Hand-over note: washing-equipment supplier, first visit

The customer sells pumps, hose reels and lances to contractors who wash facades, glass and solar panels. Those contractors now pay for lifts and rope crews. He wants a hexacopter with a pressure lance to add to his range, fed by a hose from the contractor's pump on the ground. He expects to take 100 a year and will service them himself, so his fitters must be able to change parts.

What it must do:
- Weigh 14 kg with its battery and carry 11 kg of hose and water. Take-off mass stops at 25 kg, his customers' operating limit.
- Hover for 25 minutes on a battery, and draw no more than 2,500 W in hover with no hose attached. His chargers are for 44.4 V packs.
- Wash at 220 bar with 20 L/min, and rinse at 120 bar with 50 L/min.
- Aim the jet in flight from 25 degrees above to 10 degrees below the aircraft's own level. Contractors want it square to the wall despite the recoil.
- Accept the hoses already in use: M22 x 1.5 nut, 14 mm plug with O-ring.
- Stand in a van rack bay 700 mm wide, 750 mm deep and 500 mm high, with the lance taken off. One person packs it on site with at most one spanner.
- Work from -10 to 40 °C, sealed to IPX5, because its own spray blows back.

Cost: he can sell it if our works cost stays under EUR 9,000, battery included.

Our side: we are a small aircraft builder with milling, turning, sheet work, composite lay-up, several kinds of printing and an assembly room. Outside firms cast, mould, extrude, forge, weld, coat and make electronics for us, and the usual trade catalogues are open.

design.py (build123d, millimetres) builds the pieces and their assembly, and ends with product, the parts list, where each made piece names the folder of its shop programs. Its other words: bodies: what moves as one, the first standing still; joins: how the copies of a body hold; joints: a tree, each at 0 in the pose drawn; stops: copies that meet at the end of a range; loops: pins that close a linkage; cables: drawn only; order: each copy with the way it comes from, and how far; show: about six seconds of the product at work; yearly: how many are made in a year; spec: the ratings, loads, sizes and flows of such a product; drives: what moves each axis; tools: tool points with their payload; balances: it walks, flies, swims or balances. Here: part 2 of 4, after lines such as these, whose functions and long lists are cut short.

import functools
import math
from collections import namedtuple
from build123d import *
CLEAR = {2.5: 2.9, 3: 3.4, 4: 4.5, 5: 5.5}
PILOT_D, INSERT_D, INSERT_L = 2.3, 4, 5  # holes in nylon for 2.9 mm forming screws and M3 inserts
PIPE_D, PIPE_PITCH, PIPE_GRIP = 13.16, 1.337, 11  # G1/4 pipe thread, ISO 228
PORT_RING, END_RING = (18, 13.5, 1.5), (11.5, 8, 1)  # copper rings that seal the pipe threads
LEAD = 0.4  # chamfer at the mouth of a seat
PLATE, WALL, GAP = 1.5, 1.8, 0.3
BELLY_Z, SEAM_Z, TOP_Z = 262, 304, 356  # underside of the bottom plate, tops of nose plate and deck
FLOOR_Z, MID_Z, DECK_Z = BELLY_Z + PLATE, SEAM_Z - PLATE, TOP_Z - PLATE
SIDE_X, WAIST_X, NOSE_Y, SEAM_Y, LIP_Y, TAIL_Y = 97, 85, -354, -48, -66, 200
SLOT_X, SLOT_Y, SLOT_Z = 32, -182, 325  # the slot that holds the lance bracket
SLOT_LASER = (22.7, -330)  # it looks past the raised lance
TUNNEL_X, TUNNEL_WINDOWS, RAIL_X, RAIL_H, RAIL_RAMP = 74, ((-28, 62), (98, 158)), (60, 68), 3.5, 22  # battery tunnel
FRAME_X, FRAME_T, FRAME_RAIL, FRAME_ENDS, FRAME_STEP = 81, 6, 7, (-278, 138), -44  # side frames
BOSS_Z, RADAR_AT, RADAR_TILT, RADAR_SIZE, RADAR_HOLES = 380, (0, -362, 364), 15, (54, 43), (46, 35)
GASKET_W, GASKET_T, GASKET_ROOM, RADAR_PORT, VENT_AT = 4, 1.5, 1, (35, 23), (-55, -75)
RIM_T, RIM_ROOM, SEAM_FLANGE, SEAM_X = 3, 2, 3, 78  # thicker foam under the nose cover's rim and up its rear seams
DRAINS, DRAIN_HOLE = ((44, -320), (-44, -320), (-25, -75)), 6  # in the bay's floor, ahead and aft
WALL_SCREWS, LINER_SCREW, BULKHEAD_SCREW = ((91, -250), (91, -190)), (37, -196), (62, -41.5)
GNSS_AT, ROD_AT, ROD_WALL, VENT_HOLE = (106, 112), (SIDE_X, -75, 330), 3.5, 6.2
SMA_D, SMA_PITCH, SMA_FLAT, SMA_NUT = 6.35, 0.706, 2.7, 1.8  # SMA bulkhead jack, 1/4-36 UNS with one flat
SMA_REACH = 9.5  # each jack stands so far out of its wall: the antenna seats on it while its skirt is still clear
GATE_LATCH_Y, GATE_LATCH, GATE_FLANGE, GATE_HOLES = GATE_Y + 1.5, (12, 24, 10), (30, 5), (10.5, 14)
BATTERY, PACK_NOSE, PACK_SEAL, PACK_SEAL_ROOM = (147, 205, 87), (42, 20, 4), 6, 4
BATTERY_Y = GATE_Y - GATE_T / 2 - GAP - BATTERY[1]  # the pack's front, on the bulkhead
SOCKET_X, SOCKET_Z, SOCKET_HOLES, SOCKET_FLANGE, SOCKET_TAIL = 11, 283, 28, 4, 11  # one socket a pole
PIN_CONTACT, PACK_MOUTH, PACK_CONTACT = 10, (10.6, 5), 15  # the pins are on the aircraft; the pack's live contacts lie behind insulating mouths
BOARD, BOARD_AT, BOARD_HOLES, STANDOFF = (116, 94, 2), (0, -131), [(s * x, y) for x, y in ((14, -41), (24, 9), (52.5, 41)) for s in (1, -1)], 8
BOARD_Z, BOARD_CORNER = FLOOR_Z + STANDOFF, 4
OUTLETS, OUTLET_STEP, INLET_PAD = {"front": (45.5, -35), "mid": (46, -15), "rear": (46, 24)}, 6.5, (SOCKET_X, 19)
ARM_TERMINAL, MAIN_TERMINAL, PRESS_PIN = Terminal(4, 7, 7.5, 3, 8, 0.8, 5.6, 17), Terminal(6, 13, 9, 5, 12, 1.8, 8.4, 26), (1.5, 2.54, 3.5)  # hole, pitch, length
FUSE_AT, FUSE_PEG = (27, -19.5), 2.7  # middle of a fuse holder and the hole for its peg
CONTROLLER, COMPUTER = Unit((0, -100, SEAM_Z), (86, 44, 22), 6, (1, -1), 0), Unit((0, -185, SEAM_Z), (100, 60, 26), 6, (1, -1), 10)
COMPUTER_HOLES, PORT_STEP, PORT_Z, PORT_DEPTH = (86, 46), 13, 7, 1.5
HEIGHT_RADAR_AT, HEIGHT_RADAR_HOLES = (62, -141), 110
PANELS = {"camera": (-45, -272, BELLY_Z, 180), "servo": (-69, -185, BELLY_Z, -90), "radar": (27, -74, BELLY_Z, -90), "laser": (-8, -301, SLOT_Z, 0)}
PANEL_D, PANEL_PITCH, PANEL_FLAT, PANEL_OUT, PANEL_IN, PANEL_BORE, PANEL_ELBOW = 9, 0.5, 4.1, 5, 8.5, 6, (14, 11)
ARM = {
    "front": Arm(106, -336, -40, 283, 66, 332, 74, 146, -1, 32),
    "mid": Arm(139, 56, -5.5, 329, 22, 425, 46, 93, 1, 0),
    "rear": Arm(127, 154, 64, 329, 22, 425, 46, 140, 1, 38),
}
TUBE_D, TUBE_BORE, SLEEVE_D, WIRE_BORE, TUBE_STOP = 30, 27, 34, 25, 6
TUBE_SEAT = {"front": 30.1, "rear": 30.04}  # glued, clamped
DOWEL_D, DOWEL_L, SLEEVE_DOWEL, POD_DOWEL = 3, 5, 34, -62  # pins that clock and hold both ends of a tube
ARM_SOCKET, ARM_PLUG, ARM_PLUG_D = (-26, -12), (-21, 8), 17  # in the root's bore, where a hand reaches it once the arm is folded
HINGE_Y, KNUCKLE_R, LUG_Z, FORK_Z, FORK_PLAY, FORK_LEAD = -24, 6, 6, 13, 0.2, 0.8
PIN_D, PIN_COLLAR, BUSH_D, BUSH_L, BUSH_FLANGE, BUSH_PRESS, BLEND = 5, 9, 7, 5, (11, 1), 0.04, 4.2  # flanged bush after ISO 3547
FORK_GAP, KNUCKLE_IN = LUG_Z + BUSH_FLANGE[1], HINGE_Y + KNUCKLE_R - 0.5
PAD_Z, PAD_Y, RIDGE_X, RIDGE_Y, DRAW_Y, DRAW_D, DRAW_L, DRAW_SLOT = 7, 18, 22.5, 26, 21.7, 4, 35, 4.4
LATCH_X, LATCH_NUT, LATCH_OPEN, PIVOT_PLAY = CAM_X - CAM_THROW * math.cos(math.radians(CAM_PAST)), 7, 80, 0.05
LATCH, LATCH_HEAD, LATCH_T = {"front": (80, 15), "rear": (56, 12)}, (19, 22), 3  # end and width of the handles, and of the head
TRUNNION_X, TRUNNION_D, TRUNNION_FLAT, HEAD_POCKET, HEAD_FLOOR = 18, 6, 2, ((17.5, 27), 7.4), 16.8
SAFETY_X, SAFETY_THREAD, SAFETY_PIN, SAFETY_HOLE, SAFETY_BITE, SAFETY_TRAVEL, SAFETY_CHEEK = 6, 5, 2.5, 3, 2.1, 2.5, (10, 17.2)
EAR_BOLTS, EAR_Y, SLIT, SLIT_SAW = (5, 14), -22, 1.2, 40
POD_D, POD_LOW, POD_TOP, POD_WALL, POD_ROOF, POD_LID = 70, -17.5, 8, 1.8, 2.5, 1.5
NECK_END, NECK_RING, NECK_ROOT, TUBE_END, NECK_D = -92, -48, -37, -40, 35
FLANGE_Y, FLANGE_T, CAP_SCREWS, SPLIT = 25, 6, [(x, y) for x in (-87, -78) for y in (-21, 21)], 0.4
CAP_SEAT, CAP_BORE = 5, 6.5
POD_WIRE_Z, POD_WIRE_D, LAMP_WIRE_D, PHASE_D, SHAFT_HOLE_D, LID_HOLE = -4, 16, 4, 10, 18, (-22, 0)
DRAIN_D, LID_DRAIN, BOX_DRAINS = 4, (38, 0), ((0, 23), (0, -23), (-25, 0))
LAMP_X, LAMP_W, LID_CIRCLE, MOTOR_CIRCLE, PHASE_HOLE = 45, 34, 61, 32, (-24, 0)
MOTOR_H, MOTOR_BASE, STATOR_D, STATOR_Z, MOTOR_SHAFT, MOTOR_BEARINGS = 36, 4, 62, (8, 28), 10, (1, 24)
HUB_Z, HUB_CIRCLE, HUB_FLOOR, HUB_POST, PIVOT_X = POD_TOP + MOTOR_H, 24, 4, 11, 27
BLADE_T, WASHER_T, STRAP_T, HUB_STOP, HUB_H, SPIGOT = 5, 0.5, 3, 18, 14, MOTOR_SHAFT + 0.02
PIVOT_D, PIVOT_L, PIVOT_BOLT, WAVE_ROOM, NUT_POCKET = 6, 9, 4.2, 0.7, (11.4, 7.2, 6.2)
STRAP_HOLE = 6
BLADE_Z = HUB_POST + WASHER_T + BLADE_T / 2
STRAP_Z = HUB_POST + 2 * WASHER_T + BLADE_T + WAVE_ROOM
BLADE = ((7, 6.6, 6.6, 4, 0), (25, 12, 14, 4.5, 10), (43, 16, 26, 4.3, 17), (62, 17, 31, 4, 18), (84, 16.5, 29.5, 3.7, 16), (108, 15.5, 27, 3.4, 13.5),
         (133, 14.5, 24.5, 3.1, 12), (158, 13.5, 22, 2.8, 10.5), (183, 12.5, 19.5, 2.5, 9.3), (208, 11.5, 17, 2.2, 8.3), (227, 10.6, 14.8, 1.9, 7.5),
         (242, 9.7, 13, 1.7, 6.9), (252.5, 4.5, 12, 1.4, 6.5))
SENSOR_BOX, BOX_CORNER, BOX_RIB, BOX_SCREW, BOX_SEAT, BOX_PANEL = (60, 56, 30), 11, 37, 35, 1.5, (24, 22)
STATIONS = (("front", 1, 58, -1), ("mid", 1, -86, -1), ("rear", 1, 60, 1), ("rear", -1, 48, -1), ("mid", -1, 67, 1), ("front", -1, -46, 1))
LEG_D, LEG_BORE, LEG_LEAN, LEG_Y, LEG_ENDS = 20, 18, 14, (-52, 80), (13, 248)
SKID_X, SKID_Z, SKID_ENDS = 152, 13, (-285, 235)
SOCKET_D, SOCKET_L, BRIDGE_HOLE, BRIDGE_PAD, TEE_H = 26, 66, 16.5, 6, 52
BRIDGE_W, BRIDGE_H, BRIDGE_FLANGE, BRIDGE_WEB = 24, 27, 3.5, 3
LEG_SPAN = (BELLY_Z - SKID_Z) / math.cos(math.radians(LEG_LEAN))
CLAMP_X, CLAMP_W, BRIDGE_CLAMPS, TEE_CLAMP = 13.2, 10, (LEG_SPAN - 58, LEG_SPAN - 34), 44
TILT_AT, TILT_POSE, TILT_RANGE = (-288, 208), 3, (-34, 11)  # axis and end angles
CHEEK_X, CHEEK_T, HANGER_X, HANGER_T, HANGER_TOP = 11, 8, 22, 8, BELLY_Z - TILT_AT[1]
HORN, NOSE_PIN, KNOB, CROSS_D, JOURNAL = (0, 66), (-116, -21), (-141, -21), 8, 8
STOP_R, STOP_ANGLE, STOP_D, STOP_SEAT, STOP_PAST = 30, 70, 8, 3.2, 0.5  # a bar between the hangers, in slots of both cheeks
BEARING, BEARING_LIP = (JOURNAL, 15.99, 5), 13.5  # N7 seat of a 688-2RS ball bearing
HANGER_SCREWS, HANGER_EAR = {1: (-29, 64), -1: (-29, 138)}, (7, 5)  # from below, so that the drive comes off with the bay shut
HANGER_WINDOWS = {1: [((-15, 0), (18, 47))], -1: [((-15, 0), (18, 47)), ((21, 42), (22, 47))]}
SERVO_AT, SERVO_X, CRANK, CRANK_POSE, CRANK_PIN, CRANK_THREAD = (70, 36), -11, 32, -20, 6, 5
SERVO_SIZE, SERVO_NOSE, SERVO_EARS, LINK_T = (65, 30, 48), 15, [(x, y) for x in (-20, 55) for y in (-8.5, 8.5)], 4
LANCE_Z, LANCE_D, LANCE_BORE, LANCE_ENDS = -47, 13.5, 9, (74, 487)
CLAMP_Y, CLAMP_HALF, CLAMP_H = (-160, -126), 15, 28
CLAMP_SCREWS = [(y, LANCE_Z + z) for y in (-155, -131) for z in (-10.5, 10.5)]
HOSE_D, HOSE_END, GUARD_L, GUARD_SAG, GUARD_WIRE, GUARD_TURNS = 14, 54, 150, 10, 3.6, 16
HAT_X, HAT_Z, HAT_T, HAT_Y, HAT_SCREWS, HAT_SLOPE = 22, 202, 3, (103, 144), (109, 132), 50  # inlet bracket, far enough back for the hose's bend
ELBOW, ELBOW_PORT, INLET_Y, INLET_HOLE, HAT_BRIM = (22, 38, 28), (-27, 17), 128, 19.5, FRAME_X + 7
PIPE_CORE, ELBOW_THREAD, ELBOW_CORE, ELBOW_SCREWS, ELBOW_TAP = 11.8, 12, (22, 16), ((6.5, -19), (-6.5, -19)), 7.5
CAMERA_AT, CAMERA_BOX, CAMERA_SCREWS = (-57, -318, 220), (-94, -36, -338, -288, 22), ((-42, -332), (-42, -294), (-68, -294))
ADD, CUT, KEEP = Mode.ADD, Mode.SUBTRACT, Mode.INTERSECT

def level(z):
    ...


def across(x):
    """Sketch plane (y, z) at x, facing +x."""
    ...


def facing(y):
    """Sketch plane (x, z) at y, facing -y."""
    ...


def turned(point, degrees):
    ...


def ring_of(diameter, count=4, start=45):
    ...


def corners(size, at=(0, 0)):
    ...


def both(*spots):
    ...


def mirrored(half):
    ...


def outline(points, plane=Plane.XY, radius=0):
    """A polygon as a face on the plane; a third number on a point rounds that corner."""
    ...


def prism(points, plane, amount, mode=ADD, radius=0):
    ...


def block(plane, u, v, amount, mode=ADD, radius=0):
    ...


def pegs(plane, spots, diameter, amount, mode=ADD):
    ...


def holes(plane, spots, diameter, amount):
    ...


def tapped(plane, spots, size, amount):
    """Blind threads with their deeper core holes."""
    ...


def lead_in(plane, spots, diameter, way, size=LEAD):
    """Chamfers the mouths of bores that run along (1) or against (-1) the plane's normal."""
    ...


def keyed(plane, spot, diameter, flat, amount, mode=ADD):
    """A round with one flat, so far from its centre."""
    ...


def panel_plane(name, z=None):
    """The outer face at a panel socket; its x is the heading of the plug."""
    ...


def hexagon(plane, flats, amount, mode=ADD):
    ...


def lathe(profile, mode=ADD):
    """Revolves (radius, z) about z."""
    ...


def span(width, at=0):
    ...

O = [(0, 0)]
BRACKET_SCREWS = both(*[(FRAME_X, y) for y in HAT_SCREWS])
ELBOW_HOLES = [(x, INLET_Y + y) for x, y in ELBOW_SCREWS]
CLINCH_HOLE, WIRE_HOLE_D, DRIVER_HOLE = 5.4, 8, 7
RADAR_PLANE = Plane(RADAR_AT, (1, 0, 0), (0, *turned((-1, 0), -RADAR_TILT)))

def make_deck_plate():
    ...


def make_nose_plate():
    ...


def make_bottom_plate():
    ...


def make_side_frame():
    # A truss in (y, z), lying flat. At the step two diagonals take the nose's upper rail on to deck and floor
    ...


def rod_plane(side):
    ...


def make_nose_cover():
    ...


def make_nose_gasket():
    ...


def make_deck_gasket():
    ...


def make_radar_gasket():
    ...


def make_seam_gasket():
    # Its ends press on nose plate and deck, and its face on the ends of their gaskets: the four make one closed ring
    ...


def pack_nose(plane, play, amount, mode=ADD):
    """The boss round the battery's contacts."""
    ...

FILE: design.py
def make_safety_pin():
    r, tip = SAFETY_PIN / 2, PAD_Z - SAFETY_BITE - LATCH_HEAD[1] / 2
    with BuildPart() as part:
        lathe([(0, tip), (r - 0.5, tip), (r, tip + 0.5), (r, -2), (1.7, -2), (1.7, -0.5), (r, -0.5), (r, 4), (2.5, 4), (2.5, 5.5), (4, 6.5), (4, 9.5, 1.5), (0, 9.5)])
    return part.part


def tube(outer, bore, length):
    with BuildPart() as part:
        pegs(level(0), O, outer, length)
        holes(level(0), O, bore, length)
    return part.part


# The pin's collar slides in the upper cheek. Locknut and spring washer draw it with 2 kN onto the bushes' flanges and these onto the lower cheek:
# 4 N m of friction keep a folded arm put
PIN_L, PIN_END, PIN_NECK = FORK_GAP + FORK_Z - 1, FORK_GAP + FORK_Z + 8.5, FORK_Z - FORK_GAP + GAP
PIN_FLATS, PIN_HEAD, PIN_WASHER = 10, 2.5, (11, 5.3, 1.2)
PIN_TIP, PIN_SHANK = [(PIN_D / 2 - 0.5, -PIN_END), (PIN_D / 2, 0.5 - PIN_END)], PIN_D / 2 - 0.02
PIN_SHOULDER = [(PIN_COLLAR / 2 - 0.02, 0), (PIN_COLLAR / 2 - 0.02, PIN_NECK)]


def make_hinge_pin():
    with BuildPart() as part:
        lathe([(0, -PIN_END), *PIN_TIP, (PIN_D / 2, -PIN_L), (PIN_SHANK, -PIN_L), (PIN_SHANK, 0), *PIN_SHOULDER, (0, PIN_NECK)])
        hexagon(level(PIN_NECK), PIN_FLATS, PIN_HEAD)
    return part.part


def make_hinge_bush():
    (flange, thick), bore, seat = BUSH_FLANGE, PIN_D / 2 + 0.01, (BUSH_D + BUSH_PRESS) / 2
    with BuildPart() as part:
        lathe([(bore, thick), (flange / 2, thick), (flange / 2, 0), (seat, 0), (seat, thick - BUSH_L), (bore, thick - BUSH_L)])
    return part.part


def arm_tube_length(kind):
    a = ARM[kind]
    return a.reach - a.stub - TUBE_STOP + TUBE_END


def arm_tube(kind):
    """Drilled in a jig for the pod's pin below, and for the sleeve's pin of a right and of a left arm."""
    a = ARM[kind]
    with BuildPart() as part:
        pegs(across(TUBE_STOP), O, TUBE_D, arm_tube_length(kind))
        holes(across(TUBE_STOP), O, TUBE_BORE, arm_tube_length(kind))
        for x, angle in ((a.reach - a.stub + POD_DOWEL, -90), (SLEEVE_DOWEL, a.roll), (SLEEVE_DOWEL, 180 - a.roll)):
            holes(Plane((x, 0, 0), (1, 0, 0), (0, *turned((1, 0), angle))), O, DOWEL_D + 0.05, TUBE_D)
    return part.part


def make_arm_socket():
    back, face = ARM_SOCKET
    with BuildPart() as part:
        pegs(across(back), O, WIRE_BORE - 0.1, face - back)
        keyed(across(ARM_PLUG[0]), (0, 0), ARM_PLUG_D, ARM_PLUG_D / 2 - 1.5, face - ARM_PLUG[0], CUT)
    return part.part


def make_arm_plug():
    nose, tail = ARM_PLUG
    with BuildPart() as part:
        keyed(across(nose), (0, 0), ARM_PLUG_D + 0.04, ARM_PLUG_D / 2 - 1.5, tail - nose)
    return part.part


# ---- Power pods
def pod_plan(inset=0):
    with BuildSketch() as sketch:
        Circle(POD_D / 2 - inset)
        Rectangle(LAMP_X - inset, LAMP_W - 2 * inset, align=(Align.MIN, Align.CENTER))
        fillet([v for v in sketch.vertices() if 1 < v.X < LAMP_X - inset - 1], 4.2)
        fillet(sketch.vertices().group_by(Axis.X)[-1], 4.2 if inset else 3)
    return sketch.sketch


def neck_section(x):
    """The tube clamp with its flanges, before it is split."""
    with BuildSketch(across(x)) as sketch:
        Circle(NECK_D / 2)
        Rectangle(2 * FLANGE_Y, 2 * (FLANGE_T + SPLIT))
        fillet([v for v in sketch.vertices() if abs(v.X) < FLANGE_Y - 1 and abs(v.Y) > 1], 6.2)
    return sketch.sketch


def neck_plan(end):
    half = [(NECK_END, FLANGE_Y, 2), (-72, FLANGE_Y, 6), (NECK_RING - 4, 19, 8), (end, 19, 0)]
    return [*half, *[(x, -y, r) for x, y, r in half[::-1]]]


def make_motor_mount():
    high = POD_TOP - POD_LOW
    with BuildPart() as part:
        extrude(neck_section(NECK_END), NECK_ROOT - NECK_END)
        prism(neck_plan(NECK_ROOT), level(-20), 40, KEEP)
        block(level(-SPLIT), (NECK_END, NECK_RING), span(60), 20, CUT)
        with BuildSketch(level(POD_LOW)) as drum:
            add(pod_plan())
            Rectangle(-NECK_ROOT, 38, align=(Align.MAX, Align.CENTER))
            fillet([v for v in drum.vertices() if NECK_ROOT + 1 < v.X < -20 and abs(v.Y) > 1], 4.2)
        extrude(amount=high)
        with BuildSketch(level(POD_LOW)) as room:  # for the speed controller
            add(pod_plan(POD_WALL))
            with Locations(*ring_of(LID_CIRCLE + 2)):
                Circle(4.4, mode=CUT)
            offset(amount=-4.2)
            offset(amount=4.2)
        extrude(amount=high - POD_ROOF, mode=CUT)
        holes(across(NECK_END), O, TUBE_SEAT["rear"], TUBE_END - NECK_END)
        lead_in(across(NECK_END), O, TUBE_SEAT["rear"], 1)
        holes(across(TUBE_END), [(0, POD_WIRE_Z)], POD_WIRE_D, 14)
        holes(level(POD_TOP), ring_of(MOTOR_CIRCLE), CLEAR[4], -POD_ROOF)
        holes(level(POD_TOP), O, SHAFT_HOLE_D, -POD_ROOF)
        holes(level(POD_TOP), [PHASE_HOLE], PHASE_D, -POD_ROOF)
        holes(across(LAMP_X), [(0, POD_WIRE_Z)], LAMP_WIRE_D, -4)
        holes(level(0), CAP_SCREWS, 3, -12)
        holes(level(0), [(POD_DOWEL, 0)], DOWEL_D - 0.02, -NECK_D)
        tapped(level(POD_LOW), ring_of(LID_CIRCLE), 3, 8)
    return part.part


def make_clamp_cap():
    with BuildPart() as part:
        extrude(neck_section(NECK_END), NECK_RING - 0.5 - NECK_END)
        r = NECK_D / 2
        prism(mirrored([(r * math.tan(math.pi / 8), r, 2), turned((r, 0), 45)]), across(NECK_END), NECK_RING - 0.5 - NECK_END)  # faceted back
        prism(neck_plan(NECK_ROOT), level(SPLIT), 20, KEEP)
        holes(across(NECK_END), O, TUBE_SEAT["rear"], 60)
        holes(level(0), CAP_SCREWS, CLEAR[3], 20)
        holes(level(CAP_SEAT), CAP_SCREWS, CAP_BORE, 20)
    return part.part


def make_pod_lid():
    with BuildPart() as part:
        extrude(pod_plan(), POD_LID)
        holes(level(0), ring_of(LID_CIRCLE), CLEAR[3], POD_LID)
        holes(level(0), [LID_HOLE], WIRE_HOLE_D, POD_LID)  # drain or sensor lead
        holes(level(0), [LID_DRAIN], DRAIN_D, POD_LID)
    return part.part


def box_plan(inset):
    x, y, cut = SENSOR_BOX[0] / 2 - inset, SENSOR_BOX[1] / 2 - inset, BOX_CORNER - 0.6 * inset
    return mirrored([(x - cut, -y), (x, cut - y), (x, y - cut), (x - cut, y)])


def make_sensor_box():
    length, width, high = SENSOR_BOX
    with BuildPart() as part:
        prism(box_plan(0), level(0), -high, radius=2)
        prism(box_plan(WALL), level(0), WALL - high, CUT)
        pegs(level(0), ring_of(LID_CIRCLE), 8, -high)
        with BuildSketch():
            with PolarLocations(BOX_RIB - 3, 4, 45):
                SlotOverall(6, 3)  # corner ribs
        extrude(amount=-high)
        holes(level(0), ring_of(LID_CIRCLE), CLEAR[3], -high)
        holes(level(-high), ring_of(LID_CIRCLE), 6, BOX_SEAT)
        holes(level(-high), BOX_DRAINS, DRAIN_D, WALL)
        block(across(length / 2), span(31), span(17, WALL - high + 10), 1, radius=3)  # bezel
        block(across(length / 2 - WALL), span(28), span(14, WALL - high + 10), 5, CUT, 2)  # window of the laser
        for s in (1, -1):  # framed panels
            block(facing(s * width / 2), span(BOX_PANEL[0]), span(BOX_PANEL[1], -high / 2), -s, radius=1.5)
            block(facing(s * width / 2), span(BOX_PANEL[0] - 4), span(BOX_PANEL[1] - 4, -high / 2), -s, CUT)
    return part.part


def make_rotor_hub():
    with BuildPart() as part:
        with BuildSketch() as plan:
            Circle(19)
            SlotCenterToCenter(2 * PIVOT_X, 16)
            fillet([v for v in plan.vertices() if abs(v.X) < 20 and abs(v.Y) > 1], 4.2)
        extrude(amount=HUB_FLOOR)
        pegs(level(0), both((PIVOT_X, 0)), 16, HUB_POST)
        pegs(level(0), O, HUB_STOP, HUB_H)  # the folded blades rest against it
        holes(level(0), O, SPIGOT, HUB_H)  # centres on the motor's spigot
        lead_in(level(0), O, SPIGOT, 1)
        holes(level(0), ring_of(HUB_CIRCLE), CLEAR[3], HUB_FLOOR)
        holes(level(0), both((PIVOT_X, 0)), PIVOT_BOLT, HUB_POST)
        holes(level(STRAP_Z - PIVOT_L), both((PIVOT_X, 0)), PIVOT_D + 0.05, PIVOT_L)
        with BuildSketch():
            with Locations(*both((PIVOT_X, 0))):
                SlotOverall(*NUT_POCKET[:2])
        extrude(amount=NUT_POCKET[2], mode=CUT)
    return part.part


def make_blade_strap():
    with BuildPart() as part:
        with BuildSketch():
            SlotCenterToCenter(2 * PIVOT_X, 15)
        extrude(amount=STRAP_T)
        holes(level(0), both((PIVOT_X, 0)), PIVOT_BOLT, STRAP_T)
        holes(level(0), O, STRAP_HOLE, STRAP_T)
    return part.part


def make_wave_washer():
    return tube(12, PIVOT_D + 0.4, WAVE_ROOM)


def aerofoil(x, lead, trail, thick, pitch):
    """A cambered section with a round nose, as an upper and a lower curve."""
    chord, edges = lead + trail, []
    for side in (1, -1):
        points = []
        for k in range(8):
            t = math.pi * k / 7
            rise = side * thick / 2 * math.sin(t) * (1 + min(pitch, 6) / 15 * math.cos(t)) + 0.002 * pitch * chord * math.sin(t) ** 2
            points.append((x, *turned((lead - chord * (1 - math.cos(t)) / 2, rise), pitch)))
        edges.append(Edge.make_spline(points, parameters=list(range(8))))
    return Face(Wire(edges))


def blade(sense):
    with BuildPart() as part:
        loft([aerofoil(*row) for row in BLADE])
        prism([(-8, -8, 8), (10, -8, 2), (10, 8, 2), (-8, 8, 8)], level(-BLADE_T / 2), BLADE_T)
        holes(level(-5), O, PIVOT_D + 0.1, 10)
        if sense < 0:
            mirror(about=Plane.XZ, mode=Mode.REPLACE)
    return part.part


def make_motor_base():
    with BuildPart() as part:
        low, high = MOTOR_BEARINGS
        lathe([(9.5, 0), (34, 0), (34, MOTOR_BASE), (15, MOTOR_BASE), (15, STATOR_Z[0]), (12, STATOR_Z[0]), (12, high + 5), (9.5, high + 5),
               (9.5, high), (8.2, high), (8.2, low + 5), (9.5, low + 5)])
        pegs(level(0), ring_of(MOTOR_CIRCLE), 8, 7)
        holes(level(0), ring_of(MOTOR_CIRCLE), 4, 7)
        holes(level(0), [PHASE_HOLE], 10, MOTOR_BASE)
    return part.part


def make_motor_stator():
    low, high = STATOR_Z
    with BuildPart() as part:
        with BuildSketch(level(low)):
            Circle(20)
            Circle(12, mode=CUT)
            with PolarLocations(25, 24):
                Rectangle(STATOR_D - 50.4, 5)
        extrude(amount=high - low)
        lathe([(21, low - 2), (29, low - 2), (29, high + 2), (21, high + 2)])  # windings
    return part.part


def make_motor_bell():
    r, shaft, seat = POD_D / 2, MOTOR_SHAFT / 2, MOTOR_BEARINGS[1] + 5
    with BuildPart() as part:
        lathe([(0, -1.5), (shaft, -1.5), (shaft, 0.1), (4, 0.1), (4, 1), (shaft, 1), (shaft, seat), (6.3, seat), (6.3, seat + 1), (16, seat + 1),
               (18, MOTOR_H - 3), (r - 1.8, MOTOR_H - 3), (r - 1.8, MOTOR_BASE + 0.6), (r - 0.6, MOTOR_BASE + 0.6), (r - 0.6, MOTOR_H - 9), (r, MOTOR_H - 9), (r, MOTOR_H - 6),
               (r - 0.6, MOTOR_H - 6), (r - 0.6, MOTOR_H - 4.5), (r, MOTOR_H - 4.5), (r, MOTOR_H - 2), (r - 1, MOTOR_H - 1), (19, MOTOR_H), (shaft, MOTOR_H), (shaft, MOTOR_H + 2), (0, MOTOR_H + 2)])
        with BuildSketch(level(STATOR_Z[0])):
            with PolarLocations(STATOR_D / 2 + 1.4, 28):
                Rectangle(2, 5.4)  # magnets
        extrude(amount=STATOR_Z[1] - STATOR_Z[0])
        holes(level(MOTOR_H), ring_of(HUB_CIRCLE), 3, -6)
        holes(level(MOTOR_H), ring_of(58, 2, 90), 5, -1.8)  # balancing marks
    return part.part


def make_speed_controller():
    with BuildPart() as part:
        block(level(0), (-16, 28), span(34), 15, radius=3)
        block(level(15), (-8, 24), span(12), 3, radius=2)
    return part.part


def make_pod_lamp():
    with BuildPart() as part:
        block(across(0), span(LAMP_W - 8), span(20), 3, radius=3)
    return part.part


def make_laser():
    with BuildPart() as part:
        block(across(0), span(32), span(18), -18, radius=3)
        holes(across(0), both((7, 0)), 11, -1.5)
    return part.part


# ---- Landing gear
def clamp_ears(plane, heights, mouth, reach):
    """Ears and slit on the outer side of a leg socket, with seats for screw head and nut; the plane's z is the leg."""
    for z in heights:
        block(plane.offset(z - 5), (9, CLAMP_X + 4), (-CLAMP_W / 2, CLAMP_W / 2 + 2.5), 10, radius=1.5)
        bolt = Plane(plane.from_local_coords((CLAMP_X, 0, z)), plane.z_dir, plane.y_dir)
        holes(bolt.offset(-10), O, CLEAR[3], 20)
        holes(bolt.offset(-CLAMP_W / 2), O, 6.5, -8)
        hexagon(bolt.offset(CLAMP_W / 2), 5.8, 8, CUT)
    block(plane.offset(mouth), (0, 25), span(SLIT), reach, CUT)


LEG_PLANE = Plane((SKID_X, 0, SKID_Z), (*turned((1, 0), LEG_LEAN)[:1], 0, math.sin(math.radians(LEG_LEAN))),
                  (-math.sin(math.radians(LEG_LEAN)), 0, math.cos(math.radians(LEG_LEAN))))


def make_leg_bridge():
    mouth = LEG_SPAN - SOCKET_L
    with BuildPart() as part:
        block(level(BELLY_Z), (0, FRAME_X + 6), span(BRIDGE_W), -BRIDGE_H)
        head, low, top = BULKHEAD_SCREW[0], BELLY_Z - BRIDGE_H + BRIDGE_FLANGE, BELLY_Z - BRIDGE_FLANGE
        for s in (1, -1):
            web = [(-3, low), (FRAME_X - 7, low, 4), (FRAME_X - 7, top - 3, 4), (head - 6, top - 3, 4), (head - 14, top, 4), (-3, top)]
            prism(web, facing(s * BRIDGE_WEB / 2), -s * BRIDGE_W, CUT)  # leaves an I-beam
            holes(level(BELLY_Z), [(head, s * (BULKHEAD_SCREW[1] - LEG_Y[0]))], 7.5, -3)  # room for a screw's head
        block(level(BELLY_Z), span(20, FRAME_X + 3), span(2 * BRIDGE_HOLE + 10), -BRIDGE_PAD, radius=4)
        pegs(LEG_PLANE.offset(mouth), O, SOCKET_D + 0.5, SOCKET_L + 5)
        block(level(BELLY_Z), (0, 120), span(60), 20, CUT)
        clamp_ears(LEG_PLANE, BRIDGE_CLAMPS, mouth, 42)
        holes(LEG_PLANE.offset(mouth), O, LEG_D + 0.1, LEG_ENDS[1] - mouth)
        holes(level(BELLY_Z), [(FRAME_X, s * BRIDGE_HOLE) for s in (1, -1)], CLEAR[3], -BRIDGE_PAD)
        add(part.part, rotation=(0, 0, 180))
    return part.part


def make_skid_tee():
    with BuildPart() as part:
        pegs(facing(22), O, SOCKET_D - 0.5, 44)
        pegs(level(0), O, SOCKET_D - 1, TEE_H)
        for z, length in ((3, 42), (14, 32), (27, 24)):
            with BuildSketch(level(z)):
                Ellipse(SOCKET_D / 2 - 1.2, length / 2)
        loft()  # blends the socket into the sleeve
        clamp_ears(Plane.XY, [TEE_CLAMP], TEE_H, -28)
        holes(facing(22), O, LEG_D + 0.2, 44)
        holes(level(LEG_ENDS[0]), O, LEG_D + 0.1, TEE_H)
    return part.part


def make_skid_cap():
    with BuildPart() as part:
        lathe([(0, -5), (SKID_Z - 3, -5), (SKID_Z, -2), (SKID_Z, 13), (SKID_Z - 1.5, 17), (LEG_D / 2 - 0.3, 17), (LEG_D / 2 - 0.3, 0), (0, 0)])
    return part.part


# ---- Lance tilt
CHEEK_HOLES = {JOURNAL: O, CLEAR[4]: [HORN, NOSE_PIN], 5.1: [KNOB]}
STOP_AT = turned((STOP_R, 0), STOP_ANGLE)


def make_lance_cheek():
    with BuildPart() as part:
        prism([(-146, -3, 1), (-150, -18, 3), (-148, -30, 3), (-108, -30, 4), (-98, -15, 5), (22, -15, 8), (33, -2, 8), (26, 30, 20), (8, 74, 7), (-8, 74, 7),
               (-12, 44, 20), (-24, 25, 20), (-80, 14, 20)], level(0), CHEEK_T)
        prism([(-92, -8), (-18, -8), (-18, 18), (-84, 5)], level(0), CHEEK_T, CUT, 4)  # window
        low, high = (STOP_ANGLE - TILT_POSE - end for end in TILT_RANGE[::-1])
        with BuildSketch():
            SlotArc(Edge.make_circle(STOP_R, start_angle=low - STOP_PAST, end_angle=high + STOP_PAST), STOP_D + 2 * GAP)
        extrude(amount=CHEEK_T, mode=CUT)
        for diameter, spots in CHEEK_HOLES.items():
            holes(level(0), spots, diameter, CHEEK_T)
    return part.part


def hanger(side):
    """Carries one tilt bearing under the bottom plate; drawn in (y, z), its inner face at 0."""
    (first, last), (ear, thick), top = HANGER_SCREWS[side], HANGER_EAR, HANGER_TOP
    front, rear, low = first + ear, last - ear, top - (15 if side > 0 else 40)
    with BuildPart() as part:
        prism([(first - 5, top), (first - 5, top - thick), (front, top - thick, 3.1), (front, 14, 8), (-13, -14, 10), (13, -14, 10), (40, low, 8), (rear, low, 4),
               (rear, top - thick, 3.1), (last + 5, top - thick), (last + 5, top)], level(0), side * HANGER_T)
        for window in HANGER_WINDOWS[side]:
            block(level(0), *window, side * HANGER_T, CUT, 6.3)
        holes(level(0), O, BEARING[1], side * BEARING[2])
        lead_in(level(0), O, BEARING[1], side)
        holes(level(0), O, BEARING_LIP, side * HANGER_T)
        holes(level(0), [STOP_AT], STOP_D + 0.1, side * STOP_SEAT)
        if side < 0:
            y, z = SERVO_AT
            block(level(0), (y - SERVO_NOSE - GAP, y - SERVO_NOSE + SERVO_SIZE[0] + GAP), (z - SERVO_SIZE[1] / 2 - GAP, top + 9), -HANGER_T, CUT, 3.1)
            holes(level(0), [(y + u, z + v) for u, v in SERVO_EARS], 4, -HANGER_T)
        holes(facing(top), [(y, side * HANGER_T / 2) for y in HANGER_SCREWS[side]], CLEAR[4], thick)
    return part.part


def make_right_hanger():
    return hanger(1)


def make_left_hanger():
    return hanger(-1)


SHAFT_END, SHAFT_D, SHAFT_THREAD = HANGER_X + 4.8, 14, 12
SHAFT_HALF = [(JOURNAL / 2 - 0.405, SHAFT_END), (JOURNAL / 2 - 0.005, SHAFT_END - LEAD), (JOURNAL / 2 - 0.005, CHEEK_X), (SHAFT_D / 2 - LEAD, CHEEK_X), (SHAFT_D / 2, CHEEK_X - LEAD)]


def make_tilt_shaft():
    half = [(0, SHAFT_END), *SHAFT_HALF]
    with BuildPart() as part:
        lathe([*half, *[(x, -z) for x, z in half[::-1]]])
        for s in (1, -1):
            tapped(level(s * SHAFT_END), O, 4, -s * SHAFT_THREAD)
    return part.part


SPACER = (10.5, JOURNAL + 0.1, HANGER_X - CHEEK_X - CHEEK_T)
CROSS_PIN_D = CROSS_D - 0.04


def make_bearing_spacer():
    return tube(*SPACER)


def make_cross_pin():
    with BuildPart() as part:
        pegs(level(-CHEEK_X), O, CROSS_PIN_D, 2 * CHEEK_X)
        chamfer(part.edges().filter_by(GeomType.CIRCLE), LEAD)
        holes(level(-CHEEK_X), O, 4, 2 * CHEEK_X)
    return part.part


HORN_AT = tuple(a + b for a, b in zip(TILT_AT, turned(HORN, TILT_POSE)))
SERVO_AXIS = tuple(a + b for a, b in zip(TILT_AT, SERVO_AT))
CRANK_AT = tuple(a + b for a, b in zip(SERVO_AXIS, turned((0, CRANK), -CRANK_POSE)))
LINK_L = math.dist(HORN_AT, CRANK_AT)


LINK_EYES = {CROSS_D + 2: (0, 0), CRANK_PIN + 2: (LINK_L, 0)}


def make_tilt_link():
    with BuildPart() as part:
        prism([(-8, -8, 7.5), (LINK_L + 6.5, -6.5, 6), (LINK_L + 6.5, 6.5, 6), (-8, 8, 7.5)], level(-LINK_T / 2), LINK_T)
        for diameter, spot in LINK_EYES.items():
            holes(level(-5), [spot], diameter, 10)
    return part.part


def link_bush(bore):
    return tube(bore + 2 + BUSH_PRESS, bore + 0.02, LINK_T)


def make_servo_case():
    length, width, high = SERVO_SIZE
    with BuildPart() as part:
        block(level(0), (-SERVO_NOSE, length - SERVO_NOSE), span(width), -high, radius=3.2)
        block(level(-HANGER_X - SERVO_X), (-25, 60), span(width - 2), 3, radius=3)
        pegs(level(0), O, 20, 2)
        holes(level(2), O, 8.1, -8)
        holes(level(-20), SERVO_EARS, CLEAR[4], 20)
    return part.part


def make_servo_crank():
    face = -SERVO_X - LINK_T / 2 - 0.2
    with BuildPart() as part:
        pegs(level(-6), O, 8, 10)
        prism([(-8, -8, 7), (8, -8, 7), (5.5, CRANK + 5.5, 5), (-5.5, CRANK + 5.5, 5)], level(2.5), face - 2.5)
        holes(level(0), [(0, CRANK)], CRANK_THREAD, face)
    return part.part


def clamp_half(side):
    block(across(side * SPLIT), CLAMP_Y, span(CLAMP_H, LANCE_Z), side * (CLAMP_HALF - SPLIT), radius=3.5)


def make_lance_clamp():
    top, crest, tongue = LANCE_Z + CLAMP_H / 2 + 0.5, NOSE_PIN[1] + 10, CHEEK_X - 0.05
    with BuildPart() as part:
        clamp_half(-1)
        (y0, y1), (z0, z1) = CLAMP_Y, span(CLAMP_H, LANCE_Z)
        prism([(y0, z0, 3.5), (y1, z0, 3.5), (y1, top, 3.2), (-111, top, 2), (-111, crest, 2), (-152, crest, 2), (-152, z1, 3.2), (y0, z1, 3.5)], across(-SPLIT), SPLIT - tongue)
        prism([(-152, top), (-152, crest, 2), (-111, crest, 2), (-111, top, 2)], across(-tongue), 2 * tongue)
        block(across(-20), (NOSE_PIN[0] - CROSS_D / 2 - 0.1, -100), span(CROSS_D + 0.1, NOSE_PIN[1]), 40, CUT, 4)  # hooks on the cross pin
        holes(across(-20), [KNOB], 5, 40)
        holes(facing(CLAMP_Y[0]), [(0, LANCE_Z)], LANCE_D, -40)
        holes(across(0), CLAMP_SCREWS, 3, -20)
    return part.part


def make_lance_clamp_cap():
    with BuildPart() as part:
        clamp_half(1)
        holes(facing(CLAMP_Y[0]), [(0, LANCE_Z)], LANCE_D, -40)
        holes(across(0), CLAMP_SCREWS, CLEAR[3], 20)
    return part.part


KNOB_WASHER, KNOB_FLUTES, KNOB_FLUTE = (9, 5.3, 0.6), ring_of(15.8, 5, 0), 5.2
KNOB_PROFILE = [(0, 13), (5.5, 13), (6.5, 12), (6.5, 7.5), (6, 7), (4, 7), (4, 0), (2.5, 0), (2.5, -17), (1.9, -17.6), (0, -17.6)]


def make_clamp_knob():
    with BuildPart() as part:
        lathe(KNOB_PROFILE)
        holes(level(0), KNOB_FLUTES, KNOB_FLUTE, KNOB_PROFILE[0][1])
    return part.part


LANCE_L = LANCE_ENDS[1] - LANCE_ENDS[0]
LANCE_END = [(PIPE_D / 2 - 1, 0), (PIPE_D / 2, 1), (PIPE_D / 2, PIPE_GRIP + 4), (LANCE_D / 2, PIPE_GRIP + 4.5)]


def make_lance_tube():
    end = [(LANCE_BORE / 2, 0), *LANCE_END]
    with BuildPart() as part:
        lathe([*end, *[(x, LANCE_L - z) for x, z in end[::-1]]])
    return part.part


def make_quick_coupler():
    # Drawn with its lock balls back, as a plug enters; shut, they lie in the plug's groove
    with BuildPart() as part:
        lathe([(PIPE_D / 2, -PIPE_GRIP), (8, -PIPE_GRIP), (9, -10), (9, 5), (11, 5), (11, 10), (10.2, 11), (11, 12), (11, 17), (10.2, 18), (11, 19),
               (11, 24), (10, 25), (5.9, 25), (5.9, 8), (3.5, 8), (3.5, 0), (PIPE_D / 2, 0)])
    return part.part


def make_nozzle():
    # Its 1.5 mm orifice passes 20 L/min at 190 bar
    with BuildPart() as part:
        lathe([(2.5, 8), (5.9, 8), (5.9, 18), (4.9, 19), (4.9, 20), (5.9, 21), (5.9, 25), (7.5, 25), (7.5, 37), (9.5, 39), (9.5, 44), (8, 45), (3, 45), (0.75, 41), (0.75, 38), (2.5, 35)])
    return part.part

def make_hose_nut():
    """The hose's crimped plug for the quick coupler; z runs toward the lance."""
    with BuildPart() as part:
        lathe([(3, -8), (5.92, -8), (5.92, -18), (4.9, -19), (4.9, -20), (5.9, -21), (5.9, -25), (7.5, -25), (7.5, -28), (10.5, -30), (10.5, -HOSE_END),
               (HOSE_D / 2, -HOSE_END), (HOSE_D / 2, 4 - HOSE_END), (3, 4 - HOSE_END)])
    return part.part


GUARD_BEND = Pos(0, 0, 5) * Rot(-GUARD_SAG, 0, 0)


def make_guarded_hose():
    rib, pitch = GUARD_WIRE / 2, (GUARD_L - 14) / GUARD_TURNS
    with BuildPart() as coiled:
        coils = [p for k in range(GUARD_TURNS) for z in [6 + pitch * (k + 0.5)]
                 for p in ((9, z - rib - 0.6), (12.5, z - rib, 1.5), (12.5, z + rib, 1.5), (9, z + rib + 0.6))]
        lathe([(3.3, 0), (HOSE_D / 2 - 1, 0), (HOSE_D / 2 - 1, 1), *coils, (9, GUARD_L - 4), (HOSE_D / 2, GUARD_L), (3.3, GUARD_L)])
    with BuildPart() as part:
        lathe([(3, 0), (HOSE_D / 2, 0), (HOSE_D / 2, 7.5), (3, 7.5)])
        add(GUARD_BEND * coiled.part)
    return part.part


def make_hose_tail():
    """The hose's crimped G1/4 male end."""
    with BuildPart() as part:
        lathe([(3, -PIPE_GRIP), (PIPE_D / 2, -PIPE_GRIP), (PIPE_D / 2, 0), (7, 0), (7, 10), (10, 12), (10, 34), (3, 34)])
        hexagon(level(0), 19, 7)
        holes(level(0), O, 6, 7)
    return part.part


HAT_TOP = HAT_X + (BELLY_Z - HAT_Z - HAT_T) / math.tan(math.radians(HAT_SLOPE))  # where the sloping leg meets the brim, both on their undersides


def make_inlet_bracket():
    high, shift = BELLY_Z - HAT_Z, HAT_T * math.tan(math.radians(HAT_SLOPE / 2))
    half = [(HAT_X, 0, 2 * HAT_T), (HAT_TOP, high - HAT_T, HAT_T), (HAT_BRIM, high - HAT_T), (HAT_BRIM, high), (HAT_TOP - shift, high, 2 * HAT_T), (HAT_X - shift, HAT_T, HAT_T)]
    with BuildPart() as part:
        prism(mirrored(half), facing(HAT_Y[1]), HAT_Y[1] - HAT_Y[0])
        holes(level(high), BRACKET_SCREWS, CLEAR[3], -HAT_T)
        holes(level(0), [(0, INLET_Y)], INLET_HOLE, HAT_T)
        holes(level(0), ELBOW_HOLES, CLEAR[4], HAT_T)
    return part.part


def make_inlet_elbow():
    width, length, high = ELBOW
    front, axis = ELBOW_PORT
    with BuildPart() as part:
        block(level(0), span(width), (front, front + length), high)
        for plane, spots, way, deep in zip((level(0), facing(front)), (O, [(0, axis)]), (1, -1), ELBOW_CORE):
            holes(plane, spots, PIPE_D, way * ELBOW_THREAD)
            holes(plane, spots, PIPE_CORE, way * deep)
        holes(facing(front), [(0, axis)], LANCE_BORE, front)
        tapped(level(0), ELBOW_SCREWS, 4, ELBOW_TAP)
    return part.part


NIPPLE_FLATS, NIPPLE_COLLAR, NIPPLE_HEX, NIPPLE_L, NIPPLE_STUD, NIPPLE_RELIEF, NIPPLE_BORE = 24, 2, 8, 26, 12, 3, 6
NIPPLE_THREAD, NIPPLE_SEAL, NIPPLE_NECKS = (22, 1.5), (14, 10), (11, 19.6)
NIPPLE_LEAD, NIPPLE_LEAD_ANGLE = 2.5, 20  # leads the supply hose's O-ring in
NIPPLE_MOUTH = NIPPLE_SEAL[0] / 2 + NIPPLE_LEAD * math.tan(math.radians(NIPPLE_LEAD_ANGLE))


def make_inlet_nipple():
    # M22 x 1.5 hose coupling with a bored 14 mm seal face, on a G1/4 thread
    r, big, (seal, deep), (upper, lower), relief = PIPE_D / 2, NIPPLE_THREAD[0] / 2, NIPPLE_SEAL, NIPPLE_NECKS, -NIPPLE_HEX - NIPPLE_RELIEF
    with BuildPart() as part:
        lathe([(0, NIPPLE_STUD), (r - 1, NIPPLE_STUD), (r, NIPPLE_STUD - 1), (r, NIPPLE_RELIEF), (upper / 2, NIPPLE_RELIEF), (upper / 2, 0), (PORT_RING[0] / 2, 0),
               (PORT_RING[0] / 2, -NIPPLE_HEX), (lower / 2, -NIPPLE_HEX), (lower / 2, relief), (big, relief), (big, 1 - NIPPLE_L), (big - 1, -NIPPLE_L), (0, -NIPPLE_L)])
        hexagon(level(-NIPPLE_COLLAR), NIPPLE_FLATS, NIPPLE_COLLAR - NIPPLE_HEX)
        holes(level(-NIPPLE_L), O, NIPPLE_BORE, NIPPLE_L + NIPPLE_STUD)
        lathe([(0, -NIPPLE_L), (NIPPLE_MOUTH, -NIPPLE_L), (seal / 2, NIPPLE_LEAD - NIPPLE_L), (seal / 2, deep - NIPPLE_L), (0, deep - NIPPLE_L)], CUT)
    return part.part


# ---- Camera, sensors and electronics
GIMBAL_HOLES = [(CAMERA_AT[0] + d, CAMERA_AT[1] + 4) for d in (-14, 14)]


def make_camera_mount():
    x0, x1, y0, y1, high = CAMERA_BOX
    with BuildPart() as part:
        block(level(0), (x0, x1), (y0, y1), -high, radius=5)
        block(level(0), (x0 + WALL, x1 - WALL), (y0 + WALL, y1 - WALL), 2 - high, CUT, 3.2)
        pegs(level(0), CAMERA_SCREWS, 9, 1 - high)
        holes(level(0), CAMERA_SCREWS, PILOT_D, -10)
        holes(level(-high), GIMBAL_HOLES, CLEAR[3], 2)
        holes(level(-high), [(x0 + 7, y0 + 7)], DRAIN_D, 2)
    return part.part


GIMBAL_TOP = BELLY_Z - CAMERA_BOX[4] - CAMERA_AT[2]


def make_gimbal_yoke():
    with BuildPart() as part:
        block(level(GIMBAL_TOP), span(46), (-14, 20), -4, radius=5)
        for x in (-23, 16):
            prism([(-14, GIMBAL_TOP - 2), (-14, -14, 13), (14, -14, 13), (18, GIMBAL_TOP - 2)], across(x), 7)
        holes(across(-20), O, 6.1, 40)
        holes(level(GIMBAL_TOP), [(x - CAMERA_AT[0], y - CAMERA_AT[1]) for x, y in GIMBAL_HOLES], 3, -4)
    return part.part


def make_camera_head():
    with BuildPart() as part:
        pegs(across(-15.7), O, 31, 31.4)
        fillet(part.edges().filter_by(GeomType.CIRCLE), 4)
        pegs(across(-19.8), O, 6, 39.6)
        pegs(facing(0), O, 15, 16.5)
        holes(facing(-16.5), O, 10, -0.8)
    return part.part


def make_nose_radar():
    with BuildPart() as part:
        block(level(0), span(RADAR_SIZE[0]), span(RADAR_SIZE[1]), 3, radius=3)
        loft([outline(corners((46, 29))[:2] + corners((46, 29))[:1:-1], level(3)), outline(corners((41, 28))[:2] + corners((41, 28))[:1:-1], level(10))])
        block(level(0), *(span(size - 1) for size in RADAR_PORT), -12, radius=2)
        holes(level(0), corners(RADAR_HOLES), 2.5, 3)
    return part.part


def make_height_radar():
    with BuildPart() as part:
        feet = [(0, y) for y in span(HEIGHT_RADAR_HOLES)]
        block(level(-2), span(44), span(132), -16, radius=5)
        block(level(-18), span(38), span(70, -20), -3, radius=4)
        pegs(level(0), feet, 10, -2)
        holes(level(0), feet, 3, -8)
    return part.part


SMA_FLOOR = SMA_REACH - GAP


def antenna_foot():
    """A skirt over the jack's nut, and the thread that goes on the jack."""
    return [(0, SMA_FLOOR), (SMA_D / 2, SMA_FLOOR), (SMA_D / 2, SMA_NUT + 0.4), (4.8, SMA_NUT + 0.4), (4.8, 0)]


def antenna_jack(wall):
    with BuildPart() as part:
        keyed(level(0), (0, 0), SMA_D, SMA_FLAT, wall + SMA_REACH)
        hexagon(level(0), 8, -2)
        pegs(level(-2), O, 4, -6)
    return part.part


def make_satellite_antenna():
    with BuildPart() as part:
        lathe([*antenna_foot(), (11.8, 0), (11.8, 12), (11, 13), (11, 62, 2), (0, 62)])
    return part.part


def make_rod_antenna():
    """Elbow along z, rod toward -y."""
    with BuildPart() as part:
        rings = [p for z in (13, 18, 23) for p in ((5, z), (5.8, z + 0.6), (5.8, z + 2.6), (5, z + 3.2))]
        lathe([*antenna_foot(), (6.5, 0), (6.5, 7), (5, 8), *rings, (5, 42, 2), (0, 42)])
        rod = Plane((0, 0, 36), (1, 0, 0), (0, *turned((-1, 0), -4)))
        with BuildSketch(rod):
            Circle(4.6)
        with BuildSketch(rod.offset(120)):
            Circle(3.6)
        loft()
    return part.part


def outlet_pad(kind, lane):
    """Plus (1) or minus (-1) of an arm's outlet on the board's right half."""
    x, y = OUTLETS[kind]
    return (x - lane * OUTLET_STEP, y) if kind == "front" else (x, y - lane * OUTLET_STEP)


def press_pins(terminal, at=(0, 0)):
    row = [(k - (terminal.pins - 1) / 2) * PRESS_PIN[1] for k in range(terminal.pins)]
    return [(at[0] + x, at[1] + y) for x in row for y in row]


ARM_PADS = [(side * x, y) for kind, side, *_ in STATIONS for x, y in (outlet_pad(kind, lane) for lane in (1, -1))]


def make_distribution_board():
    with BuildPart() as part:
        block(level(0), span(BOARD[0]), span(BOARD[1]), BOARD[2], radius=BOARD_CORNER)
        holes(level(0), BOARD_HOLES, 3.2, BOARD[2])
        holes(level(0), both(FUSE_AT), FUSE_PEG, BOARD[2])
        for terminal, pads in ((MAIN_TERMINAL, both(INLET_PAD)), (ARM_TERMINAL, ARM_PADS)):
            holes(level(0), [pin for pad in pads for pin in press_pins(terminal, pad)], PRESS_PIN[0], BOARD[2])
    return part.part


def screw_terminal(t):
    with BuildPart() as part:
        block(level(0), span(t.side), span(t.side), t.high)
        pegs(level(0), press_pins(t), PRESS_PIN[0] + 0.04, -PRESS_PIN[2])
        holes(level(t.high), O, t.size, 1.5 - t.high)
    return part.part


def ring_lug(t):
    """Crimped on its lead, which leaves along x."""
    with BuildPart() as part:
        pegs(level(0), O, t.ring, t.thick)
        block(level(0), (0, t.ring), span(0.7 * t.barrel), t.thick)
        pegs(across(0.8 * t.ring), [(0, t.barrel / 2)], t.barrel, t.reach - 0.8 * t.ring)
        holes(level(0), O, t.size + 0.4, t.thick)
    return part.part


def make_standoff():
    with BuildPart() as part:
        hexagon(level(0), 5.5, STANDOFF)
        holes(level(0), O, 3, STANDOFF)
    return part.part


def port_x(u, k):
    return (k - (u.plugs - 1) / 2) * PORT_STEP


def unit(u):
    """A bought electronic unit: a case with rows of sockets."""
    length, width, high = u.size
    with BuildPart() as part:
        block(level(0), span(length), span(width), high, radius=3)
        for k in range(u.plugs):
            for s in u.rows:
                block(facing(s * width / 2), span(9, port_x(u, k)), span(4.5, PORT_Z), s * PORT_DEPTH, CUT)
        for k in range(u.fins):
            block(level(high), span(length + 2), span(3, (k - (u.fins - 1) / 2) * 5), -5, CUT)
    return part.part


def make_computer():
    case = unit(COMPUTER)
    with BuildPart() as part:
        add(case)
        holes(level(0), corners(COMPUTER_HOLES), 3, 8)
    return part.part


def make_battery():
    (width, length, high), plugs = BATTERY, Plane((0, 0, SOCKET_Z - FLOOR_Z - RAIL_H), (1, 0, 0), (0, -1, 0))
    with BuildPart() as part:
        block(facing(0), span(width), (0, high), -length, radius=6)
        chamfer(part.edges().group_by(Axis.Y)[0], 3)
        pack_nose(plugs, 0, PACK_NOSE[2])
        chamfer(part.edges().group_by(Axis.Y)[0], 1)
        nose, (mouth, recess) = plugs.offset(PACK_NOSE[2]), PACK_MOUTH
        holes(nose, both((SOCKET_X, 0)), PIN_CONTACT, -recess - PACK_CONTACT - 2)
        holes(nose, both((SOCKET_X, 0)), mouth, -recess)
        lead_in(nose, both((SOCKET_X, 0)), mouth, -1)
        block(facing(length), span(80), (50, 70), 16, CUT, 6)  # grip
        block(facing(length - 4), span(80), (50, 80), 12, CUT, 6)
    return part.part


def make_battery_socket():
    with BuildPart() as part:
        block(facing(0), span(16), span(SOCKET_HOLES + 8), SOCKET_FLANGE, radius=5)
        pegs(facing(0), O, 16, SOCKET_TAIL)
        pegs(facing(0), O, PIN_CONTACT, SEAM_Y - BATTERY_Y + PACK_NOSE[2] - PACK_MOUTH[1] - PACK_CONTACT)
        chamfer(part.edges().group_by(Axis.Y)[-1], 1.5)
        holes(facing(0), [(0, z) for z in span(SOCKET_HOLES)], CLEAR[3], SOCKET_FLANGE)
    return part.part


# ---- Standard parts
@functools.cache
def screw(kind, d, length):
    head, high, key = {("cap", 3): (5.5, 3, 2.5), ("cap", 4): (7, 4, 3), ("button", 3): (5.7, 1.65, 2), ("button", 4): (7.6, 2.2, 2.5),
                       ("button", 6): (10.5, 3.3, 4), ("pan", 2.9): (5.5, 2.4, 1.8), ("pan", 2.2): (4, 1.8, 1.4)}[kind, d]
    crown = [(head / 2, 0.15 * high), (0.42 * head, 0.6 * high), (0.24 * head, high)] if kind == "button" else [(head / 2, 0.8 * high), (head / 2 - 0.2 * high, high)]
    tip = [(0.3, -length), (d / 2, 0.8 * d - length)] if kind == "pan" else [(0.38 * d, -length), (d / 2, 0.12 * d - length)]
    with BuildPart() as part:
        lathe([(0, -length), *tip, (d / 2, 0), (head / 2, 0), *crown, (0, high)])
        hexagon(level(high), key, -0.55 * min(high, d), CUT)
    return part.part


def shoulder_screw(d, length, size, end=6):
    r = d / 2 - 0.015
    with BuildPart() as part:
        lathe([(0, 3), (d / 2 + 1.4, 3), (d / 2 + 2, 2.4), (d / 2 + 2, 0), (r, 0), (r, -length), (size / 2, -length), (size / 2, -length - end), (0, -length - end)])
        hexagon(level(3), d / 2, -2, CUT)
    return part.part


def nut(d, flats, high, collar=0):
    with BuildPart() as part:
        hexagon(level(0), flats, high)
        if collar:
            pegs(level(high), O, flats - 0.4, collar)
        holes(level(0), O, d, high + collar)
    return part.part


def make_hanger_nut():
    with BuildPart() as part:
        lathe([(2, -0.9), (CLINCH_HOLE / 2, -0.9), (CLINCH_HOLE / 2, 0), (3.95, 0), (3.95, 2), (2, 2)])
    return part.part


def grommet(plate):
    r = WIRE_HOLE_D / 2
    with BuildPart() as part:
        lathe([(2, -1.5), (r + 1.5, -1.5, 1), (r + 1.5, 0), (r, 0), (r, plate), (r + 1.5, plate), (r + 1.5, plate + 1.5, 1), (2, plate + 1.5)])
    return part.part


def make_panel_socket():
    # Its flange, with an O-ring in its face, lies inside the bay
    with BuildPart() as part:
        keyed(level(-PLATE), (0, 0), PANEL_D, PANEL_FLAT, PLATE + PANEL_OUT)
        pegs(level(-PLATE), O, 13, -2)
        pegs(level(-PLATE), O, 7, PLATE - PANEL_IN)
        keyed(level(0), (0, 0), PANEL_BORE, PANEL_BORE / 2 - 0.6, PANEL_OUT, CUT)
    return part.part


def make_panel_plug():
    reach, drop = PANEL_ELBOW
    with BuildPart() as part:
        keyed(level(0.5), (0, 0), PANEL_BORE + 0.04, PANEL_BORE / 2 - 0.6, PANEL_OUT)
        lathe([(0, PANEL_OUT), (PANEL_D / 2, PANEL_OUT), (PANEL_D / 2, drop + 4.5, 2), (0, drop + 4.5)])
        pegs(across(0), [(0, drop)], 7, reach)
    return part.part


def make_drain_plug():
    # Water leaves by the slot in its flange and the two side ports; its cap keeps a jet out
    r = DRAIN_HOLE / 2
    with BuildPart() as part:
        lathe([(0, -5), (r + 2, -5, 1), (r + 2, 0), (r, 0), (r, PLATE), (r + 1.2, PLATE), (r, PLATE + 1.5), (0, PLATE + 1.5)])
        holes(level(-3.5), O, 3.5, 7)
        holes(across(-6), [(0, -2.2)], 2, 12)
        block(level(PLATE), span(12), span(1.5), 2, CUT)
    return part.part


def make_vent():
    # Lets the sealed bay breathe
    with BuildPart() as part:
        lathe([(0, -7), (3, -7), (3, 0), (4.5, 0), (4.5, 4.5, 1), (0, 4.5)])
        hexagon(level(0), 10, 2.5)
    return part.part


def clip(groove, outside, thick):
    with BuildPart() as part:
        pegs(level(0), O, outside, thick)
        holes(level(0), O, groove, thick)
        block(level(0), (0, outside), span(0.85 * groove), thick, CUT)
    return part.part


def dowel(d, length):
    with BuildPart() as part:
        pegs(level(0), O, d, length)
        chamfer(part.edges().filter_by(GeomType.CIRCLE), d / 10)
    return part.part


# ---- Places
DOWN, ALONG_X, AGAINST_X, FORWARD, BACKWARD = Rot(180, 0, 0), Rot(0, 90, 0), Rot(0, -90, 0), Rot(90, 0, 0), Rot(-90, 0, 0)
UPRIGHT = Location(Plane.YZ)  # stands a flat piece in (y, z)
SIDES = (1, -1)
FRONT, MIDDLE, REAR = ([i for i, s in enumerate(STATIONS) if s[0] == kind] for kind in ARM)
ALL, AFT = range(len(STATIONS)), sorted(MIDDLE + REAR)
arms = [ARM[s[0]] for s in STATIONS]
hands = [a.hand * s[1] for a, s in zip(arms, STATIONS)]
folds = [Pos(s[1] * a.x, a.y, a.z) * Rot(0, 0, a.heading if s[1] > 0 else 180 - a.heading) * Pos(a.stub, 0, 0) for a, s in zip(arms, STATIONS)]
rolled = [f * Rot(h * a.roll, 0, 0) for f, h, a in zip(folds, hands, arms)]
handed = [f if h > 0 else f * DOWN for f, h in zip(rolled, hands)]
pods = [f * Pos(a.reach - a.stub, 0, 0) for f, a in zip(folds, arms)]
motors = [p * Pos(0, 0, POD_TOP) for p in pods]
rotors = [Pos(p.position) * Pos(0, 0, HUB_Z) * Rot(0, 0, s[2]) for p, s in zip(pods, STATIONS)]
pivots = [r * Rot(0, 0, turn) * Pos(PIVOT_X, 0, BLADE_Z) for r in rotors for turn in (0, 180)]
hinges = [f * Pos(0, h * HINGE_Y, 0) for f, h in zip(rolled, hands)]
latch_nuts, trunnions = ([f * Pos(x, DRAW_Y, 0) for f in handed] for x in (LATCH_X, TRUNNION_X))
# The plungers hang under the front levers and stand on the others
plungers = [rolled[i] * Pos(SAFETY_X, hands[i] * DRAW_Y, 0) * Rot(180 * (i in FRONT), 0, 0) * Pos(0, 0, LATCH_HEAD[1] / 2) for i in ALL]
ear_bolts = [rolled[i] * Pos(arms[i].sleeve - d, hands[i] * EAR_Y, 0) for i in AFT for d in EAR_BOLTS]
legs = [Pos(0, y, 0) * Rot(0, 0, turn) * Location(LEG_PLANE) for y in LEG_Y for turn in (0, 180)]
leg_clamps = [leg * Pos(CLAMP_X, 0, z) * FORWARD for leg in legs for z in (TEE_CLAMP, *BRIDGE_CLAMPS)]
tilt = Pos(0, *TILT_AT)
cradle = tilt * Rot(TILT_POSE, 0, 0)
lance = cradle * Pos(0, -LANCE_ENDS[0], LANCE_Z) * FORWARD
union, tip = lance * Pos(0, 0, -END_RING[2]), lance * Pos(0, 0, LANCE_L + END_RING[2])
guard = union * Pos(0, 0, 4 - HOSE_END) * DOWN
servo = Pos(SERVO_X, *SERVO_AXIS) * UPRIGHT
elbow = Pos(0, INLET_Y, HAT_Z + HAT_T)
hose_tail = elbow * Pos(0, *ELBOW_PORT) * FORWARD * Pos(0, 0, PORT_RING[2])
nipple = elbow * Pos(0, 0, -PORT_RING[2])
antennas = [Pos(*GNSS_AT, TOP_Z), *(Location(rod_plane(s)) for s in SIDES)]
jacks = [place * Pos(0, 0, -wall) for place, wall in zip(antennas, (PLATE, ROD_WALL, ROD_WALL))]
OUT = {1: ALONG_X, -1: AGAINST_X}
knobs = [cradle * Pos(s * (CHEEK_X + CHEEK_T), *KNOB) * OUT[s] for s in SIDES]
panels = {name: Location(panel_plane(name)) for name in PANELS}
gate_latch, board = Pos(0, GATE_LATCH_Y, BELLY_Z), Pos(*BOARD_AT, BOARD_Z + BOARD[2])
main_terminals = [board * Pos(pad) * Rot(0, 0, 90) for pad in both(INLET_PAD)]
arm_terminals = [board * Pos(pad) * Rot(0, 0, -90 if k // 2 in FRONT else 180 * (pad[0] < 0)) for k, pad in enumerate(ARM_PADS)]
main_lugs, arm_lugs = ([p * Pos(0, 0, t.high) for p in places] for t, places in ((MAIN_TERMINAL, main_terminals), (ARM_TERMINAL, arm_terminals)))
boxes = [pods[i] * Pos(0, 0, POD_LOW - POD_LID) for i in FRONT]
motor_bearings = [m * Pos(0, 0, z) for m in motors for z in MOTOR_BEARINGS]
tilt_bearings = [tilt * OUT[s] * Pos(0, 0, HANGER_X) for s in SIDES]
slot_laser = Pos(*SLOT_LASER, SLOT_Z - 16) * Rot(0, 0, -90) * Rot(90, 0, 0)
LASER_X = SENSOR_BOX[0] / 2 - WALL
LINK_ANGLE = math.degrees(math.atan2(CRANK_AT[1] - HORN_AT[1], CRANK_AT[0] - HORN_AT[0]))


def over(spots, z):
    return [Pos(x, y, z) for x, y in spots]


def under(spots, z):
    return [place * DOWN for place in over(spots, z)]


def copies(piece, places):
    return [place * piece for place in places]


if __name__ == "__main__":
    cap3 = functools.partial(screw, "cap", 3)
    button3, button4 = functools.partial(screw, "button", 3), functools.partial(screw, "button", 4)
    former, lock_nut = screw("pan", 2.9, 9.5), nut(3, 5.5, 2.4, 1.6)
    assembly = Compound(children=[
        Pos(0, 0, BELLY_Z) * make_bottom_plate(),  # Bottom plate-1
        Pos(0, 0, MID_Z) * make_nose_plate(),  # Nose plate-1
        Pos(0, 0, DECK_Z) * make_deck_plate(),  # Deck plate-1
        *copies(make_side_frame(), [Pos(s * FRAME_X - FRAME_T / 2, 0, FLOOR_Z) * UPRIGHT for s in SIDES]),  # Side frame
        Pos(0, 0, 0) * make_nose_cover(),  # Nose cover-1
        Pos(0, 0, SEAM_Z + RIM_ROOM - RIM_T) * make_nose_gasket(),  # Nose gasket-1
        Pos(0, 0, DECK_Z - GASKET_ROOM) * make_deck_gasket(),  # Deck gasket-1
        Location(RADAR_PLANE.offset(-GASKET_ROOM)) * make_radar_gasket(),  # Radar gasket-1
        *copies(make_seam_gasket(), [Pos(0, SEAM_Y - RIM_T / 2, 0) * Rot(0, 0, turn) * FORWARD for turn in (0, 180)]),  # Seam gasket
        Pos(*VENT_AT, BELLY_Z) * DOWN * make_vent(),  # Vent-1
        Pos(*VENT_AT, FLOOR_Z) * nut(6, 10, 3.2),  # Vent nut-1
        *copies(make_drain_plug(), over(DRAINS, BELLY_Z)),  # Drain plug
